**Hand-over after the garden-centre visit**

The customer runs a chain of garden centres. They want a painted wooden birdhouse that hangs in a garden, looks like a small cottage with its own garden, and works as a nest box for wrens and tits. People buy it as a gift, so it is sold assembled. The front and one side must both be worth looking at.

Volume: 3,000 a year. The customer's shelf price leaves us a factory cost of 9 euros, hand painting included.

What they need:

- **Birds.** The way in must be 25 to 38 mm across; above that, starlings get in. Its centre must be at least 150 mm above the nest floor. The floor must be at least 85 x 85 mm inside. Fledglings must be able to climb out.
- **Nest space.** Bare wood, no nail or screw points, some air at the top, and no standing water.
- **Size.** It must fit a shelf box 280 mm high, 210 wide and 200 deep, without whatever it hangs by.
- **Mass.** At most 450 g empty, because people hang it on thin branches.
- **Hanging.** It goes on a garden hook or over the end of a branch up to 50 mm thick, without tools. It must hang within 5 degrees of upright when empty. It must also stand on a table.
- **Strength.** While it hangs, the floor must take a downward pull of 50 N. A wet nest with its brood is about 5 N of that.
- **Looking in.** The owner checks the nest while the house hangs, using one hand and less than 2 N. If they let go half-way, it must close by itself.
- **Cleaning.** Once a year the old nest comes out, with household tools and no damage.

It stays outdoors all year in rain, sun and frost.

## Design

**What the brief comes down to**

Three cases size the house:
- 50 N down on the floor, carried up to the hanging point.
- The empty house, which must hang straight although one side is dressed.
- Years of wetting and drying.

The 450 g limit works against all three.

**1. A tall box of 5 mm boards**

The body is 108 mm wide and 114 deep outside, which leaves a floor of 98 x 104 mm. The entrance is 32 mm across with its centre 185 mm above the floor, so tits and wrens pass and starlings do not.

All main boards are 5 mm thick. The large softwood boards come to about 657 cm³, or 296 g at 0.45 g/cm³. The base is 161 cm³ of poplar plywood, or 72 g at the same density. With 60 g of small parts the bare house weighs 296 + 72 + 60 = 428 g. In 6 mm boards on a birch base, at 0.68, it would weigh about 544 g, 94 g over the limit. One thickness also means one planer setting.

**2. A 45 degree roof**

A 60 degree roof looks more like a cottage. On the same walls it would rise 94 mm instead of 54 and bring the house to about 295 mm, over the 280 limit. Lower walls would cure that, but not its bevels, which lie beyond the 45 degree tilt of an ordinary table saw. At 45 degrees one tilt cuts the ridge joint, the wall tops and the side annex.

**3. Looking in without letting go of the hanger**

Hinging a whole roof slope at the ridge gives the widest view, but leaves only one fixed board to hang from. Opening the floor would drop the nest. So I split the right slope: a 25 mm ridge strip stays fixed, and the flap below it turns on two brass butt hinges.

- The hinge axis lies 1.35 mm above the roof face, so the cut edges swing apart. The shut seam is 0.8 mm.
- The flap lies on the gables under its own weight, with no latch or spring. Flap and moving hardware weigh about 0.27 N, so lifting the eave takes at most 0.27 x ½ = 0.14 N, when the flap is level.
- The flap's mass centre lies 39 mm out from the axis and 3.85 mm below it. It passes over the axis at 45 + 5.6 + 90 = 141 degrees. Let go before that, the flap falls shut.
- At 147 degrees it leans on the taut rope and just stays open.

The opening is 49 x 104 mm, enough to see the nest but too narrow for an arm.

**4. Hanging from a knot under the ridge**

A screw eye would have only a 5 mm board to bite in. Instead, both legs of a 3 mm polypropylene rope pass through one 6 mm hole and end in a 12 mm knot inside. The knot bears on both fixed roof boards.

With 50 N on the floor and the house's own 4 N, it pushes each board off its slope with 54 / (2 cos 45°) = 38 N. The rope is 6 mm forward of the middle, so the strip's front screw takes 38 x 60.5/109 = 21 N if the glue gives nothing. Bending the strip alone at its hole gives about 1,020 N·mm / 57 mm³ = 18 MPa, still low for knot-free spruce along the grain.

**5. A cottage side that does not tip the house**

The dressed side is a lean-to annex, 25 mm deep and 80 long. As a solid block its body would weigh about 100 g; three boards weigh 28 g. With the base reaching out under it, it still pulls the mass centre an estimated 13.9 mm to the right, 148 mm below the rope hole. A rope on the ridge line would let the house lean 5.4 degrees. Moved 2.5 mm toward the annex, it gives atan(11.4/148) = 4.4 degrees.

At that lean, drips from the left eave drift 171 x tan 4.4° = 13 mm inward. The eave's lower edge stands 15.3 mm out, so they clear the wall by about 2 mm.

**6. A floor that unscrews**

Four 2 x 20 screws hold the base to the gables from below, without glue. Taking it off frees the whole nest. The gables swell across their width: 25 mm x 0.27 % x 4 points of moisture = 0.27 mm at each screw. The 2.6 mm holes give 0.3 mm a side. Plywood keeps the 185 x 175 mm base stable.

**7. Air, water and fledglings**

- Four 6.5 mm drains serve the nest floor and a fifth the annex.
- Two 6.5 mm vents sit high in each side wall, behind the eaves.
- Eleven grooves, 1.5 mm deep and 14 mm apart, climb the inside of the front gable to just below the entrance.
- Hinge screws 5 mm long go about 4.2 mm into the 5 mm boards, and 6 mm staples 3.2 mm, so no point comes through. Screws of 6 mm and staples of 8 mm would reach 5.2 mm.

**8. Dressing it at 9 euros**

The door, window and fence are thin pieces glued on. A 1.8 mm steel wire vine carries two daisies and three leaves. I keep one daisy and one leaf shape, pressed flat with raised ribs. Curling petals by hand would cost labour on every house. The wire is stapled at three places that are not in line, so it cannot turn.

**How each family is made**

- Base, walls, roof boards, annex, step, jambs, lintel, rails and shrub block: sawn, and drilled in jigs where they have holes. They need straight cuts and stock drill sizes.
- Gables: routed spruce, one outline for both, then bored.
- Door, window and pickets: laser-cut from 3 mm exterior plywood, with webs of 3 mm or more.
- Perch: cut from beech dowel.
- Vine: bent wire, in straights and arcs.
- Daisies and leaves: 0.5 mm DC01 steel, blanked and embossed. At 6,000 and 9,000 a year two small dies are reasonable.
- Bought: hinges, screws, brads, staples and rope.

**Order of assembly**

1. Glue and nail the side walls between the gables.
2. Glue and screw on the left roof, then the ridge strip; nail the ridge joint.
3. Add the annex boards, annex roof and window.
4. Glue on step, perch, door, frame, rails and pickets, and the shrub block to the base. All of this is on bare wood.
5. Paint house, base and loose flap, keeping the nest space bare.
6. Thread the knotted rope up from inside, then screw on the base.
7. Lay on the flap, screw down the hinges and drive the doorknob screw.
8. Spot-weld the ornaments to the vine, prime and paint it, and staple it on.

**Check against the brief**

| Target | Verdict |
|---|---|
| Entrance 25 to 38 mm, at least 150 up | Met: 32 mm, 185 up |
| Floor 85 x 85 mm | Met: 98 x 104 |
| Fledglings climb out | To be tested; grooves provided |
| Bare nest space, no points | Met |
| Air, no standing water | Vents and drains provided; drainage to be tested at the hanging lean |
| 280 x 210 x 200 mm | Met: 252 x 185 x 175 |
| 450 g | To be tested: about 428 g bare; paint and glue may use up the other 22 g |
| Hook or 50 mm branch | Met: the loop opens to about 100 mm |
| Within 5 degrees | 4.4 by estimate; to be tested |
| Stands on a table | Met, on its base |
| 50 N | To be tested; the strip's two screws should hold about 230 N |
| Under 2 N, closes from half-way | Met: at most 0.14 N, falls shut below 141 degrees |
| Yearly cleaning | Done through four screws; wear of their holes in end grain to be tested |
| Front and one side worth looking at | Met: door and fence in front, annex and window at the side |
| Outdoors all year | To be tested; exterior plywood, waterproof glue and paint |
| 9 euros | Not costed; served by one board thickness, one bevel angle and flat pressed ornaments |

**Trade-offs I accept**

- Poplar plywood is softer than birch. With 50 N on the floor, each of the base's four screw heads carries 50 / 4 = 12.5 N. Their hold in the poplar must be tested before release.
- The bare house leaves only 450 - 428 = 22 g for paint and glue, which may use it up, so a painted house must be weighed before release.
- The seam is unsealed; rain that passes it leaves by the drains.
- The rope is a closed loop without a hook, so it needs a garden hook or a free branch end.
- The hinge screws are small, and a wrenched flap will pull them.
- The open flap rests only 6 degrees past balance, so a gust can shut it.
- Petals bend under roughly 3 N, an estimate still to be tested.

design.py (build123d, millimetres) builds the pieces and their assembly, and ends with product, the parts list, where each made piece names the folder of its shop programs.

FILE: design.py
"""Hanging cottage birdhouse: a gabled nest box with a hinged roof flap, a lean-to annex, a fence and a wire vine."""
from math import asin, cos, degrees, radians, sin, tan

from build123d import *


# Boards and body; heights count from the top of the base
BOARD, PLY, PITCH = 5, 3, 45
BASE_W, BASE_D, BASE_X, BASE_Y = 185, 175, 17.5, -10.5
BODY_W, BODY_D, PEAK = 108, 114, 240
ENTRANCE_D, ENTRANCE_Z = 32, 185
PERCH_HOLE, PERCH_PLAY, PERCH_L, PERCH_Z = 6, 0.1, 28, 148
AIR_D, DRAIN_X, DRAIN_Y, VENT_Y, VENT_Z = 6.5, 38, 40, 32, 175  # drains and vents
RUNGS, RUNG_Z, RUNG_PITCH, RUNG_L, RUNG_W, RUNG_DEEP = 11, 15, 14, 40, 2, 1.5  # grooves that fledglings climb by

# Roof; places count down the slope from the ridge
ROOF_L, ROOF_W, STRIP_W, SEAM = 145, 103, 25, 0.8
HINGE_Y = 36.5
ROPE_D, ROPE_LAY, ROPE_SPREAD = 3, 24, 4
ROPE_X, ROPE_Y = 2.5, -6  # on the annex's side of the ridge, not behind it, so that the house hangs within 5 degrees
ROPE_HOLE, KNOT_D, ROPE_LEG = 6, 12, 140  # the rope's hole, its knot, and a loop that opens to 100 across

# Annex, window and shrub
ANNEX_W, ANNEX_L, ANNEX_TOP = 25, 80, 129
ANNEX_ROOF_L, ANNEX_ROOF_W = 103, 62
WINDOW, WINDOW_R, WINDOW_Z, WINDOW_PANE, WINDOW_PITCH = 31, 3, 48, 8.5, 14
SHRUB_W, SHRUB_H, SHRUB_Y, SHRUB_GAP = 18, 21, -29, 1

# Door and fence
STEP_L, STEP_W, FRAME, LINTEL_L = 55, 11, 5, 57
DOOR_W, DOOR_H = 40, 85
PANE_W, PANE_H, PANE_R, PANE_PITCH, PANES_Z = 12, 9, 0.5, (16, 13), 64
KNOB_X, KNOB_Z, KNOB_OUT = -14, 41, 5.5
PICKET_W, PICKET_H, PICKET_X, PICKET_PITCH = 9, 53, 32.5, 17.5
PICKET_POINT, PICKET_FLAT, PICKET_R = 5, 1.5, 9
RAIL_L, RAIL_W, RAIL_Z = 55, 7.5, (16, 36)

# Vine, daisies and leaves; outlines are corners (x, y, radius). Petals and leaves lie flat, not curled by hand
WIRE, WIRE_CHAMFER, SHEET = 1.8, 0.3, 0.5
PETALS, CENTRE_D, BEAD_R, BEAD_H = 14, 15, 0.8, 0.3
PETAL = [(9, -1.5, 0.4), (21, -3.8, 8), (27, 0, 2.2), (21, 3.8, 8), (9, 1.5, 0.4)]
RIB_FROM, RIB_TO, RIB_R, RIB_H = 7, 24, 3, 0.8
LEAF = [(-5, 0, 3), (16, -18.5, 26), (38, 0, 1.2), (16, 18.5, 26)]  # the wire crosses at x = 0, where the leaf is 9 wide
VEIN_W, VEIN_H, VEIN_FLANK, VEIN_ANGLE = 1.2, 0.3, 38, 45
MIDRIB, VEINS = (-1.5, 35), [(6, 9), (15, 10), (24, 7)]  # root and length of the midrib, and of each pair of veins

# Bought: brass butt hinge 20 x 15 x 0.7, countersunk wood screws (d, length), brad 1 x 15, U staple 1 x 6
HINGE_L, HINGE_W, HINGE_T, KNUCKLE, HINGE_PIN = 20, 15, 0.7, 2.7, 1.3
HINGE_HOLE, HINGE_SINK, HINGE_HX, HINGE_HY = 2.3, 3.7, 4.6, 6
HINGE_SCREW, ROOF_SCREW, BODY_SCREW, KNOB = (2, 5), (2, 16), (2, 20), (2.5, 12)
BRAD_D, BRAD_L, BRAD_HEAD = 1, 15, 1.5
STAPLE_D, STAPLE_L, STAPLE_W = 1, 6, 5
PILOT, HINGE_PILOT, ROOF_PILOT, BODY_PILOT, KNOB_PILOT, KNOB_DEPTH = 1.4, 4.2, 11, 15, 1.8, 4
CLEAR, SINK, BRAD_PILOT = 2.2, 4, 0.8
BASE_SCREW_X, BASE_CLEAR = 25, 2.6  # the base is not glued: it unscrews, and its wide holes let the gables swell
ROOF_SCREW_S = (25, 65)
STRIP_SCREW_S = 13  # the strip bears half the hanging load; its screws are sunk flush and painted over
WALL_BRAD_Z, WALL_BRAD_PITCH, RIDGE_BRAD_S, RIDGE_BRAD_Y = 25, 43, 3, 38
ANNEX_BRAD_Z, ANNEX_BRAD_S = (15, 70), 22

SLOPE = tan(radians(PITCH))
PLUMB = BOARD / cos(radians(PITCH))  # a roof board's thickness, measured upright
SHOULDER = PEAK - BODY_W / 2 * SLOPE
GABLE_Y, ANNEX_Y = (BODY_D - BOARD) / 2, (ANNEX_L - BOARD) / 2
SEAM_S, FLAP_W = STRIP_W + SEAM / 2, ROOF_W - STRIP_W - SEAM
SIDE_H = SHOULDER + BOARD * SLOPE  # upright boards: the height of their taller side
END_H = ANNEX_TOP - PLUMB
OUTER_H = END_H - (ANNEX_W - BOARD) * SLOPE

# Faces that pieces lie on: z points out of the face, and on a roof x runs down the slope
FRONT = Location((0, -BODY_D / 2, BOARD), (90, 0, 0))
RIGHT_ROOF = Location((0, 0, BOARD + PEAK + PLUMB), (0, PITCH, 0))
LEFT_ROOF = Rot(0, 0, 180) * RIGHT_ROOF
ANNEX_ROOF = Location((BODY_W / 2, 0, BOARD + ANNEX_TOP), (0, PITCH, 0))

# Past upright, the open flap leans on the taut rope
HINGE_AXIS = (RIGHT_ROOF * Pos(SEAM_S, 0, KNUCKLE / 2)).position
FLAP_OPEN = round(180 - PITCH + degrees(asin((HINGE_AXIS.X + KNUCKLE / 2 - ROPE_X - ROPE_D / 2) / (ROOF_W - SEAM_S))))

# Holes, each as a place on its piece with z out of the hole
DRAINS = [Pos(i * DRAIN_X, j * DRAIN_Y, BOARD) for i in (-1, 1) for j in (-1, 1)]
DRAINS += [Pos((BODY_W + ANNEX_W - BOARD) / 2, 0, BOARD)]  # under the annex
VENTS = [Location((0, j * VENT_Y, VENT_Z), (0, -90, 0)) for j in (-1, 1)]
BASE_SCREWS = [Location((i * BASE_SCREW_X, j * GABLE_Y, 0), (180, 0, 0)) for i in (-1, 1) for j in (-1, 1)]
ROOF_SCREWS = [Pos(s, j * GABLE_Y) for s in ROOF_SCREW_S for j in (-1, 1)]
STRIP_SCREWS = [Pos(STRIP_SCREW_S, j * GABLE_Y) for j in (-1, 1)]
TOP_SCREWS = [LEFT_ROOF * at for at in ROOF_SCREWS] + [RIGHT_ROOF * at for at in STRIP_SCREWS]
FOOT_PILOTS, SLOPE_PILOTS = ([FRONT.inverse() * at * Pos(0, 0, -BOARD) for at in screws if at.position.Y < 0] for screws in (BASE_SCREWS, TOP_SCREWS))
GABLE_BRADS = [Pos(i * (BODY_W - BOARD) / 2, WALL_BRAD_Z + k * WALL_BRAD_PITCH) for i in (-1, 1) for k in range(4)]
RIDGE_BRADS = [Pos(RIDGE_BRAD_S, j * RIDGE_BRAD_Y) for j in (-1, 1)]  # through the mitre, into the left roof
END_BRADS = [Location((ANNEX_W - BOARD / 2, -BOARD / 2, z), (90, 0, 0)) for z in ANNEX_BRAD_Z]
ANNEX_ROOF_BRADS = [Pos(ANNEX_BRAD_S, j * ANNEX_Y) for j in (-1, 1)]
HINGE_HOLES = [j * HINGE_Y + k * HINGE_HY for j in (-1, 1) for k in (-1, 1)]
STRIP_PILOTS = [Pos(SEAM_S - HINGE_HX, y) for y in HINGE_HOLES]
FLAP_PILOTS = [Pos(HINGE_HX - SEAM / 2, y) for y in HINGE_HOLES]
ROPE_ENTRY = Location((ROPE_X / cos(radians(PITCH)), ROPE_Y, 0), (0, -PITCH, 0))  # plumb once the strip is on the roof


def over_annex(down, y, above):
    """A point on the wire's axis, with so much air between the wire and the annex roof."""
    return (ANNEX_ROOF * Pos(down, y, above + WIRE / 2)).position


# The vine's corners and bend radii, from the left wall across the front to the annex roof
ON_LEFT, ON_FRONT = -(BODY_W + WIRE) / 2, -(BODY_D + WIRE) / 2
VINE = [(Vector(ON_LEFT, -36, 36), 0),
        (Vector(ON_LEFT, -54, 55), 20),
        (Vector(-56.5, -59.5, 86), 25),
        (Vector(-43, -63, 101.5), 25),
        (Vector(-10, -63, 115), 25),
        (Vector(10, ON_FRONT, 118), 25),
        (over_annex(18.5, ON_FRONT, 0), 3),
        (over_annex(37.5, 9, 0), 8),
        (over_annex(56.5, 9, 1), 8),
        (over_annex(56.5, -8, 2.5), 8),
        (over_annex(38, -8, 5), 8),
        (over_annex(32, 8, 0), 8),
        (over_annex(28.5, 17, 0), 8),
        (over_annex(17, 49, 5.5), 5),
        (over_annex(5, 48, 5.5), 0)]


def on_vine(leg, along, out, roll=0, spin=0):
    """A place on the skin of one straight of the vine, on the side toward `out`, rolled about the wire and spun on it."""
    start, way = VINE[leg][0], (VINE[leg + 1][0] - VINE[leg][0]).normalized()
    axis = Plane(start + way * along, x_dir=way, z_dir=out - way * out.dot(way)).location
    return axis * Rot(roll, 0, 0) * Pos(0, 0, WIRE / 2) * Rot(0, 0, spin)


TO_LEFT, TO_FRONT, OFF_ROOF = Vector(-1, 0, 0), Vector(0, -1, 0), Plane(RIGHT_ROOF).z_dir
DAISIES = [on_vine(3, 21.5, TO_FRONT, spin=-14), on_vine(12, 23, OFF_ROOF, spin=13)]
LEAVES = [on_vine(5, 24.5, TO_FRONT, spin=68), on_vine(5, 51, TO_FRONT, spin=-60),
          on_vine(6, 33, OFF_ROOF, roll=6, spin=72)]
STAPLES = [on_vine(0, 8, TO_LEFT),
           on_vine(5, 10.5, TO_FRONT), on_vine(11, 4.5, OFF_ROOF)]


def sawn(x, y, z):
    """A plain length of strip, lying on z = 0."""
    with BuildPart() as strip:
        Box(x, y, z, align=(Align.CENTER, Align.CENTER, Align.MIN))
    return strip.part


def upright(width, depth, height):
    """An upright board whose top falls toward +x at the pitch of the roof."""
    with BuildPart() as board:
        with BuildSketch(Plane.XZ):
            Polygon((0, 0), (width, 0), (width, height - width * SLOPE), (0, height), align=None)
        extrude(amount=depth / 2, both=True)
    return board.part


def roof_section(width):
    """A roof board with a plumb-cut upper edge, as (down the slope, out of the roof)."""
    return [(0, 0), (BOARD * SLOPE, -BOARD), (width, -BOARD), (width, 0)]


def roof_board(width, length):
    with BuildPart() as board:
        with BuildSketch(Plane.XZ):
            Polygon(*roof_section(width), align=None)
        extrude(amount=length / 2, both=True)
    return board.part


def make_base():
    with BuildPart() as base:
        with Locations((BASE_X, BASE_Y)):
            add(sawn(BASE_W, BASE_D, BOARD))
        with Locations(*DRAINS):
            Hole(AIR_D / 2)
        with Locations(*BASE_SCREWS):
            CounterSinkHole(BASE_CLEAR / 2, SINK / 2, counter_sink_angle=90)
    return base.part


def make_rear_gable():
    with BuildPart() as gable:
        with BuildSketch():
            Polygon((-BODY_W / 2, 0), (BODY_W / 2, 0), (BODY_W / 2, SHOULDER), (0, PEAK), (-BODY_W / 2, SHOULDER), align=None)
        extrude(amount=-BOARD)
        with Locations(*FOOT_PILOTS):
            Hole(PILOT / 2, BODY_PILOT)
        with Locations(*SLOPE_PILOTS):
            Hole(PILOT / 2, ROOF_PILOT)
        with Locations(*GABLE_BRADS):
            Hole(BRAD_PILOT / 2)
    return gable.part


def make_front_gable():
    with BuildPart() as gable:
        add(make_rear_gable())
        with Locations((0, ENTRANCE_Z)):
            Hole(ENTRANCE_D / 2)
        with Locations((0, PERCH_Z)):
            Hole(PERCH_HOLE / 2)
        with Locations((KNOB_X, BOARD + KNOB_Z)):
            Hole(KNOB_PILOT / 2, KNOB_DEPTH)
        with BuildSketch(Plane.XY.offset(-BOARD)):
            with Locations(*[(0, RUNG_Z + k * RUNG_PITCH) for k in range(RUNGS)]):
                SlotOverall(RUNG_L, RUNG_W)
        extrude(amount=RUNG_DEEP, mode=Mode.SUBTRACT)
    return gable.part


def make_side_wall():
    with BuildPart() as wall:
        add(upright(BOARD, BODY_D - 2 * BOARD, SIDE_H))
        with Locations(*VENTS):
            Hole(AIR_D / 2)
    return wall.part


def make_left_roof():
    with BuildPart() as roof:
        add(roof_board(ROOF_W, ROOF_L))
        with Locations(*ROOF_SCREWS):
            CounterSinkHole(CLEAR / 2, SINK / 2, counter_sink_angle=90)
    return roof.part


def make_ridge_strip():
    with BuildPart() as strip:
        add(roof_board(STRIP_W, ROOF_L))
        with Locations(*STRIP_PILOTS):
            Hole(PILOT / 2, HINGE_PILOT)
        with Locations(*STRIP_SCREWS):
            CounterSinkHole(CLEAR / 2, SINK / 2, counter_sink_angle=90)
        with Locations(*RIDGE_BRADS):
            Hole(BRAD_PILOT / 2)
        with Locations(ROPE_ENTRY):
            Hole(ROPE_HOLE / 2)
    return strip.part


def make_roof_flap():
    with BuildPart() as flap:
        Box(FLAP_W, ROOF_L, BOARD, align=(Align.MIN, Align.CENTER, Align.MAX))
        with Locations(*FLAP_PILOTS):
            Hole(PILOT / 2, HINGE_PILOT)
    return flap.part


def make_annex_end():  # the annex is hollow, of three boards
    with BuildPart() as end:
        add(upright(ANNEX_W, BOARD, END_H))
        with Locations(*END_BRADS):
            Hole(BRAD_PILOT / 2)
    return end.part


def make_annex_wall():
    return upright(BOARD, ANNEX_L - 2 * BOARD, OUTER_H)


def make_annex_roof():
    with BuildPart() as roof:
        add(roof_board(ANNEX_ROOF_W, ANNEX_ROOF_L))
        with Locations(*ANNEX_ROOF_BRADS):
            Hole(BRAD_PILOT / 2)
    return roof.part


def make_perch():
    with BuildPart() as perch:
        Cylinder((PERCH_HOLE - PERCH_PLAY) / 2, PERCH_L, align=(Align.CENTER, Align.CENTER, Align.MIN))
    return perch.part


def make_door():
    with BuildPart() as door:
        with BuildSketch():
            Rectangle(DOOR_W, DOOR_H, align=(Align.CENTER, Align.MIN))
            with Locations((0, PANES_Z)), GridLocations(*PANE_PITCH, 2, 3):
                RectangleRounded(PANE_W, PANE_H, PANE_R, mode=Mode.SUBTRACT)
        extrude(amount=PLY)
        with Locations((KNOB_X, KNOB_Z, PLY)):
            Hole(KNOB_PILOT / 2)
    return door.part


def make_window():
    with BuildPart() as window:
        with BuildSketch():
            RectangleRounded(WINDOW, WINDOW, WINDOW_R)
            with GridLocations(WINDOW_PITCH, WINDOW_PITCH, 2, 2):
                RectangleRounded(WINDOW_PANE, WINDOW_PANE, PANE_R, mode=Mode.SUBTRACT)
        extrude(amount=PLY)
    return window.part


def make_picket():
    with BuildPart() as picket:
        with BuildSketch() as outline:
            Rectangle(PICKET_W, PICKET_H - PICKET_POINT, align=(Align.CENTER, Align.MIN))
            with Locations((0, PICKET_H)):
                Polygon((-PICKET_W / 2, -PICKET_POINT), (PICKET_W / 2, -PICKET_POINT), (PICKET_FLAT / 2, 0), (-PICKET_FLAT / 2, 0), align=None)
            fillet(outline.vertices().group_by(Axis.Y)[1], PICKET_R)
        extrude(amount=PLY)
    return picket.part


def make_rail():
    return sawn(RAIL_L, RAIL_W, PLY)


def make_step():
    return sawn(STEP_L, STEP_W, BOARD)


def make_jamb():
    return sawn(FRAME, DOOR_H, FRAME)


def make_lintel():
    return sawn(LINTEL_L, FRAME, FRAME)


def make_shrub():
    return sawn(SHRUB_W, SHRUB_W, SHRUB_H)


def make_vine():
    with BuildPart() as vine:
        with BuildLine() as path:
            FilletPolyline(*[corner for corner, _ in VINE], radius=[r for _, r in VINE[1:-1]])
        with BuildSketch(Plane(VINE[0][0], z_dir=VINE[1][0] - VINE[0][0])):
            Circle(WIRE / 2)
        sweep(path=path.wire())
        chamfer(vine.faces().filter_by(GeomType.PLANE).edges(), WIRE_CHAMFER)
    return vine.part


def petal_rib(skin):
    """A boat-shaped emboss along +x, on the punch (skin 0) or on top of the sheet."""
    axis_z, end_z = RIB_H - RIB_R, skin - 0.1
    with BuildPart() as rib:
        with BuildSketch(Plane.XZ):
            with BuildLine():
                ThreePointArc((RIB_FROM, end_z), ((RIB_FROM + RIB_TO) / 2, skin + RIB_H), (RIB_TO, end_z))
                Polyline((RIB_TO, end_z), (RIB_TO, axis_z), (RIB_FROM, axis_z), (RIB_FROM, end_z))
            make_face()
        revolve(axis=Axis((0, 0, axis_z), (1, 0, 0)))
        split(bisect_by=Plane.XY.offset(skin))
    return rib.part


def daisy_corners():
    return [(*tuple(Vector(x, y).rotate(Axis.Z, 360 * k / PETALS))[:2], r) for k in range(PETALS) for x, y, r in PETAL]


def daisy_relief(skin):
    """A bead round the flat centre, which is welded to the wire, and the rib of each petal."""
    with BuildPart() as relief:
        with Locations((0, 0, BEAD_H - BEAD_R)):
            Torus(CENTRE_D / 2, BEAD_R + skin)
        split(bisect_by=Plane.XY.offset(skin))
        with PolarLocations(0, PETALS):
            add(petal_rib(skin))
    return relief.part


def leaf_relief(skin):
    """The midrib and three pairs of veins."""
    grow = 2 * skin * tan(radians(VEIN_FLANK / 2))
    with BuildPart() as relief:
        for root, length, angle in [(*MIDRIB, 0)] + [(*pair, side * VEIN_ANGLE) for pair in VEINS for side in (-1, 1)]:
            with BuildSketch(Plane.XY.offset(skin)):
                with Locations(Location((root, 0), angle) * Pos(length / 2, 0)):
                    Rectangle(length + grow, VEIN_W + grow)
            extrude(amount=VEIN_H, taper=90 - VEIN_FLANK)
    return relief.part


def embossed(corners, relief):
    with BuildPart() as piece:
        with BuildSketch():
            with BuildLine():
                FilletPolyline(*[(x, y) for x, y, _ in corners], radius=[r for *_, r in corners], close=True)
            make_face()
        extrude(amount=SHEET)
        add(relief(SHEET))
        add(relief(0), mode=Mode.SUBTRACT)
    return piece.part


def make_daisy():
    return embossed(daisy_corners(), daisy_relief)


def make_leaf():
    return embossed(LEAF, leaf_relief)


def make_rope():
    """A loop of three-strand rope; the origin lies between its legs, level with the knot that ties both ends."""
    gap, rise = (ROPE_HOLE - ROPE_D) / 2, KNOT_D + PLUMB
    top = gap + ROPE_LEG * sin(radians(ROPE_SPREAD))
    with BuildLine(Plane.YZ) as path:
        legs = [Polyline((side * gap, 0), (side * gap, rise), (side * top, rise + ROPE_LEG)) for side in (-1, 1)]
        TangentArc(legs[0] @ 1, legs[1] @ 1, tangent=legs[0] % 1)
    with BuildSketch() as strands:
        with PolarLocations(0.23 * ROPE_D, 3):
            Circle(0.27 * ROPE_D)
    line = path.wire()
    steps = round(line.length / ROPE_LAY * 12)
    with BuildPart() as rope:
        loft([Plane(line @ (k / steps), x_dir=(1, 0, 0), z_dir=line % (k / steps)) * Rot(0, 0, 30 * k) * strands.face() for k in range(steps + 1)])
        with Locations((-ROPE_X, 0)):
            Sphere(KNOT_D / 2)  # an overhand knot of both ends
    return rope.part


def make_hinge_leaf(side, knuckles):
    pitch, flat = HINGE_L / 3, (HINGE_W - KNUCKLE) / 2 - 0.2
    with BuildPart() as leaf:
        with Locations((side * (HINGE_W - flat) / 2, 0, HINGE_T / 2)):
            Box(flat, HINGE_L, HINGE_T)
        for k in knuckles:
            wide = pitch - (0.15 if k == 0 else 0)
            with Locations((side * (KNUCKLE / 4 + 0.1), k * pitch, HINGE_T / 2)):
                Box(KNUCKLE / 2 + 0.2, wide, HINGE_T)
            with Locations((0, k * pitch, KNUCKLE / 2)):
                Cylinder(KNUCKLE / 2, wide, rotation=(90, 0, 0))
        with Locations(*[(side * HINGE_HX, k * HINGE_HY, HINGE_T) for k in (-1, 1)]):
            CounterSinkHole(HINGE_HOLE / 2, HINGE_SINK / 2, counter_sink_angle=90)
        with Locations((0, 0, KNUCKLE / 2)):  # the pin is tight in the fixed leaf and free in the other
            if side < 0:
                Cylinder(HINGE_PIN / 2, HINGE_L, rotation=(90, 0, 0))
            else:
                Cylinder(HINGE_PIN / 2 + 0.03, HINGE_L, rotation=(90, 0, 0), mode=Mode.SUBTRACT)
    return leaf.part


def make_wood_screw(d, length):
    with BuildPart() as screw:
        with BuildSketch(Plane.XZ):
            Polygon((0, 0), (0, -length), (0.1, -length), (d / 2, 1.2 * d - length), (d / 2, -d / 2), (d, 0), align=None)
        revolve(axis=Axis.Z)
        with PolarLocations(0, 2, angular_range=180):  # cross recess
            Box(1.1 * d, 0.25 * d, 0.7 * d, mode=Mode.SUBTRACT)
    return screw.part


def make_brad():
    with BuildPart() as brad:
        with BuildSketch(Plane.XZ):
            Polygon((0, 0), (0, -BRAD_L), (BRAD_D / 2, 1.6 - BRAD_L), (BRAD_D / 2, -1.1), (BRAD_HEAD / 2, -0.5), (BRAD_HEAD / 2, 0), align=None)
        revolve(axis=Axis.Z)
    return brad.part


def make_staple():
    """The inside of the crown lies on the origin; the legs point down."""
    r = (STAPLE_W - STAPLE_D) / 2
    crown, tip = STAPLE_D / 2, STAPLE_D - STAPLE_L
    with BuildPart() as staple:
        with BuildLine(Plane.YZ):
            Line((-r, tip), (-r, crown - r))
            ThreePointArc((-r, crown - r), (0, crown), (r, crown - r))
            Line((r, crown - r), (r, tip))
        with BuildSketch(Plane((0, -r, tip))):
            Circle(STAPLE_D / 2)
        sweep()
    return staple.part


if __name__ == "__main__":
    side_wall, annex_end, jamb, rail, picket = make_side_wall(), make_annex_end(), make_jamb(), make_rail(), make_picket()
    daisy, leaf, brad, staple = make_daisy(), make_leaf(), make_brad(), make_staple()
    fixed_leaf, moving_leaf = make_hinge_leaf(-1, (-1, 1)), make_hinge_leaf(1, (0,))

    hinge_screw, roof_screw, body_screw = make_wood_screw(*HINGE_SCREW), make_wood_screw(*ROOF_SCREW), make_wood_screw(*BODY_SCREW)
    flap = RIGHT_ROOF * Pos(STRIP_W + SEAM, 0)
    hinges = [RIGHT_ROOF * Pos(SEAM_S, j * HINGE_Y) for j in (-1, 1)]
    screw_up = Pos(0, 0, HINGE_T + HINGE_SCREW[0] - HINGE_SINK / 2)
    wall_brads = [Rot(0, 0, turn) * FRONT * at for turn in (0, 180) for at in GABLE_BRADS]

    wall_brads += [Location((BODY_W / 2 + ANNEX_W - BOARD / 2, j * ANNEX_L / 2, BOARD + z), (-j * 90, 0, 0)) for j in (-1, 1) for z in ANNEX_BRAD_Z]
    roof_brads = [RIGHT_ROOF * at for at in RIDGE_BRADS] + [ANNEX_ROOF * at for at in ANNEX_ROOF_BRADS]
    knot_z = BOARD + PEAK - KNOT_D / 2 / cos(radians(PITCH))
    assembly = Compound(children=[
        Location() * make_base(),  # Base-1
        FRONT * make_front_gable(),  # Front gable-1
        Pos(0, BODY_D - BOARD) * FRONT * make_rear_gable(),  # Rear gable-1
        *[Rot(0, 0, turn) * Pos(BODY_W / 2 - BOARD, 0, BOARD) * side_wall for turn in (0, 180)],  # Side wall
        LEFT_ROOF * make_left_roof(),  # Left roof-1
        RIGHT_ROOF * make_ridge_strip(),  # Ridge strip-1
        flap * make_roof_flap(),  # Roof flap-1
        *[Pos(BODY_W / 2, j * ANNEX_Y, BOARD) * annex_end for j in (-1, 1)],  # Annex end
        Pos(BODY_W / 2 + ANNEX_W - BOARD, 0, BOARD) * make_annex_wall(),  # Annex wall-1
        ANNEX_ROOF * make_annex_roof(),  # Annex roof-1
        Location((BODY_W / 2 + ANNEX_W, 0, BOARD + WINDOW_Z), (0, 90, 0)) * make_window(),  # Window-1
        Pos((BODY_W + SHRUB_W) / 2 + ANNEX_W + SHRUB_GAP, SHRUB_Y, BOARD) * make_shrub(),  # Shrub-1
        FRONT * Pos(0, PERCH_Z, -BOARD) * make_perch(),  # Perch-1
        Pos(0, -(BODY_D + STEP_W) / 2, BOARD) * make_step(),  # Step-1
        FRONT * Pos(0, BOARD) * make_door(),  # Door-1
        FRONT * Pos(KNOB_X, BOARD + KNOB_Z, PLY + KNOB_OUT) * make_wood_screw(*KNOB),  # Doorknob-1
        *[FRONT * Pos(i * (DOOR_W + FRAME) / 2, BOARD + DOOR_H / 2) * jamb for i in (-1, 1)],  # Jamb
        FRONT * Pos(0, BOARD + DOOR_H + FRAME / 2) * make_lintel(),  # Lintel-1
        *[FRONT * Pos((DOOR_W + RAIL_L) / 2 + FRAME, z) * rail for z in RAIL_Z],  # Rail
        *[FRONT * Pos(PICKET_X + k * PICKET_PITCH, 0, PLY) * picket for k in range(3)],  # Picket
        Location() * make_vine(),  # Vine-1
        *[place * daisy for place in DAISIES],  # Daisy
        *[place * leaf for place in LEAVES],  # Leaf
        *[place * staple for place in STAPLES],  # Staple
        Pos(ROPE_X, ROPE_Y, knot_z) * make_rope(),  # Rope-1
        *[place * fixed_leaf for place in hinges],  # Hinge fixed leaf
        *[place * moving_leaf for place in hinges],  # Hinge moving leaf
        *[RIGHT_ROOF * at * screw_up * hinge_screw for at in STRIP_PILOTS],  # Hinge screw
        *[flap * at * screw_up * hinge_screw for at in FLAP_PILOTS],  # Hinge screw
        *[place * body_screw for place in BASE_SCREWS],  # Body screw
        *[place * roof_screw for place in TOP_SCREWS],  # Roof screw
        *[place * brad for place in wall_brads],  # Wall brad
        *[place * brad for place in roof_brads],  # Roof brad
    ])

    def made(name, material, finish):
        return {name: {"folder": name.lower().replace(" ", "_"), "material": material, "finish": finish}}

    def copies(name, first, last):
        return [f"{name}-{k}" for k in range(first, last + 1)]

    def put(names, way, travel=30):
        return {"put": names, "from": way, "travel": travel}

    white, red, green = "#f1efea paint", "#d23c3a paint", "#256040 paint"
    hinge = {"bought": "brass butt hinge 20 x 15 x 0.7, 2 screws a leaf, 0.6 kg a pair", "material": "brass", "finish": "brass"}
    nail = {"bought": "nail 1 x 15, lost head 1.5, galvanised steel", "material": "zinc steel", "grams": 0.09}
    left, right, front, back, up, down = TO_LEFT, -TO_LEFT, TO_FRONT, -TO_FRONT, (0, 0, 1), (0, 0, -1)
    slant, left_slant = OFF_ROOF, Plane(LEFT_ROOF).z_dir
    gables, sides, annex = ["Front gable-1", "Rear gable-1"], copies("Side wall", 1, 2), copies("Annex end", 1, 2)
    ornaments = copies("Daisy", 1, 2) + copies("Leaf", 1, 3)
    glued = [(gables, sides), (["Shrub-1"], ["Base-1"]),  # waterproof glue (EN 204 D4), on bare wood
             (gables, ["Left roof-1", "Ridge strip-1"]), (["Side wall-2", "Ridge strip-1"], ["Left roof-1"]), (["Annex roof-1"], ["Side wall-1"]),
             (annex, ["Side wall-1", "Annex wall-1", "Annex roof-1"]), (["Annex roof-1", "Window-1"], ["Annex wall-1"]),
             (["Perch-1", "Step-1", "Door-1", "Jamb-1", "Jamb-2", "Lintel-1", "Rail-1", "Rail-2"], ["Front gable-1"]),
             (copies("Picket", 1, 3), copies("Rail", 1, 2))]
    product = {
        "name": "Hanging garden birdhouse",
        "yearly": 3000,
        "pieces": {
            **made("Base", "poplar plywood", "#e08434 paint"),  # all plywood is of exterior grade; poplar weighs 0.45 g/cm³, birch 0.68
            **made("Front gable", "spruce", white), **made("Rear gable", "spruce", white), **made("Side wall", "spruce", white),
            **made("Left roof", "spruce", red), **made("Ridge strip", "spruce", red), **made("Roof flap", "spruce", red),
            **made("Annex end", "spruce", white), **made("Annex wall", "spruce", white), **made("Annex roof", "spruce", red),
            **made("Window", "plywood", "#1a74d0 paint"), **made("Shrub", "spruce", "#2f8f3c paint"),
            **made("Perch", "beech", white), **made("Step", "poplar plywood", white), **made("Door", "plywood", "#a5321e paint"),
            **made("Jamb", "spruce", white), **made("Lintel", "spruce", white),
            **made("Rail", "plywood", white), **made("Picket", "plywood", white),
            **made("Vine", "mild steel S235", green), **made("Daisy", "steel DC01", "#f5d21a paint"),
            **made("Leaf", "steel DC01", green),
            "Hinge fixed leaf": {**hinge, "grams": 1.4},
            "Hinge moving leaf": {**hinge, "grams": 1.0},
            "Hinge screw": {"bought": "WOOD 2x5", "material": "brass", "finish": "brass"},
            "Body screw": {"bought": "WOOD 2x20", "material": "stainless steel", "finish": "stainless steel"},
            "Roof screw": {"bought": "WOOD 2x16", "material": "stainless steel", "finish": red},
            "Doorknob": {"bought": "WOOD 2.5x12", "material": "stainless steel", "finish": "#3a2218 paint"},
            "Wall brad": {**nail, "finish": white},
            "Roof brad": {**nail, "finish": red},
            "Staple": {"bought": "U staple 1 x 6, galvanised steel", "material": "zinc steel", "finish": "zinc steel", "grams": 0.08},
            "Rope": {"bought": "three-strand rope 3 x 450, UV-stabilised polypropylene", "material": "PP rope", "finish": "#0f7078 plastic", "grams": 2},
        },
        "bodies": {"house": ["Base-1"], "flap": ["Roof flap-1"] + copies("Hinge moving leaf", 1, 2) + copies("Hinge screw", 5, 8)},
        "joins": [[a, b, "glue"] for these, those in glued for a in these for b in those]
        + [[name, "Vine-1", "weld"] for name in ornaments]  # spot-welded before painting
        + [[name, "Rope-1", "rests"] for name in ("Left roof-1", "Ridge strip-1")],  # captive on a knot that can't pass the hole
        "joints": [{"name": "flap", "type": "hinge", "on": "house", "moves": "flap", "at": HINGE_AXIS,
                    "axis": front, "range": [0, FLAP_OPEN], "holds_by": "hand"}],
        "stops": [{"joint": "flap", "at": 0, "between": ["Roof flap-1", "Front gable-1"]},
                  {"joint": "flap", "at": FLAP_OPEN, "between": ["Roof flap-1", "Rope-1"]}],  # as it hangs; with the rope slack it folds onto the ridge
        "order": [
            # The house and all its trim are glued and nailed bare
            put(["Front gable-1"], up), put(sides, back), put(["Rear gable-1"], back),
            put(copies("Wall brad", 1, 8), front), put(copies("Wall brad", 9, 16), back),
            put(["Left roof-1"], left_slant), put(copies("Roof screw", 1, 4), left_slant),
            put(["Ridge strip-1"], slant), put(copies("Roof screw", 5, 6) + copies("Roof brad", 1, 2), slant),
            put(annex, right, 60), put(["Annex wall-1"], right, 60), put(copies("Wall brad", 17, 18), front), put(copies("Wall brad", 19, 20), back),
            put(["Annex roof-1"], right, 60), put(copies("Roof brad", 3, 4), slant), put(["Window-1"], right, 40),
            put(["Step-1", "Perch-1"], front, 50), put(["Door-1"], front), put(copies("Jamb", 1, 2), front), put(["Lintel-1"], front),
            put(copies("Rail", 1, 2), front), put(copies("Picket", 1, 3), front, 50),
            {"group": "base", "steps": [put(["Base-1"], up), put(["Shrub-1"], up)]},
            # House, base and loose flap are now painted by hand, over the heads of brads and roof screws; nothing is glued after that
            {"put": ["Rope-1"], "in_place": "threaded"},
            put(["@base"], down), put(copies("Body screw", 1, 4), down),
            put(["Roof flap-1"], slant), put(copies("Hinge fixed leaf", 1, 2) + copies("Hinge moving leaf", 1, 2), slant),
            put(copies("Hinge screw", 1, 8), slant), put(["Doorknob-1"], front),
            {"group": "vine", "steps": [put(["Vine-1"], up), put(["Daisy-1", "Leaf-1", "Leaf-2"], front), put(["Daisy-2", "Leaf-3"], slant)]},
            put(["@vine"], front, 150), put(["Staple-1"], left), put(["Staple-2"], front), put(["Staple-3"], slant),
        ],
        "show": [{"move": {"flap": FLAP_OPEN}, "seconds": 2.5}, {"move": {"flap": FLAP_OPEN}, "seconds": 1}, {"move": {"flap": 0}, "seconds": 2.5}],
        "stands": False, "mounted": ["Rope-1"],  # hung by its loop from a hook or the end of a branch; it also stands on its base
        "carries": [{"on": ["Base-1"], "newtons": 5}],  # a wet nest and its brood
        "spec": {"size": [BASE_W, BASE_D, None], "grams": 450, "use": "outdoor",
                 "loads": [{"on": "Base-1", "newtons": 50, "way": down}]},  # the proof load of rope and fixed roof
    }
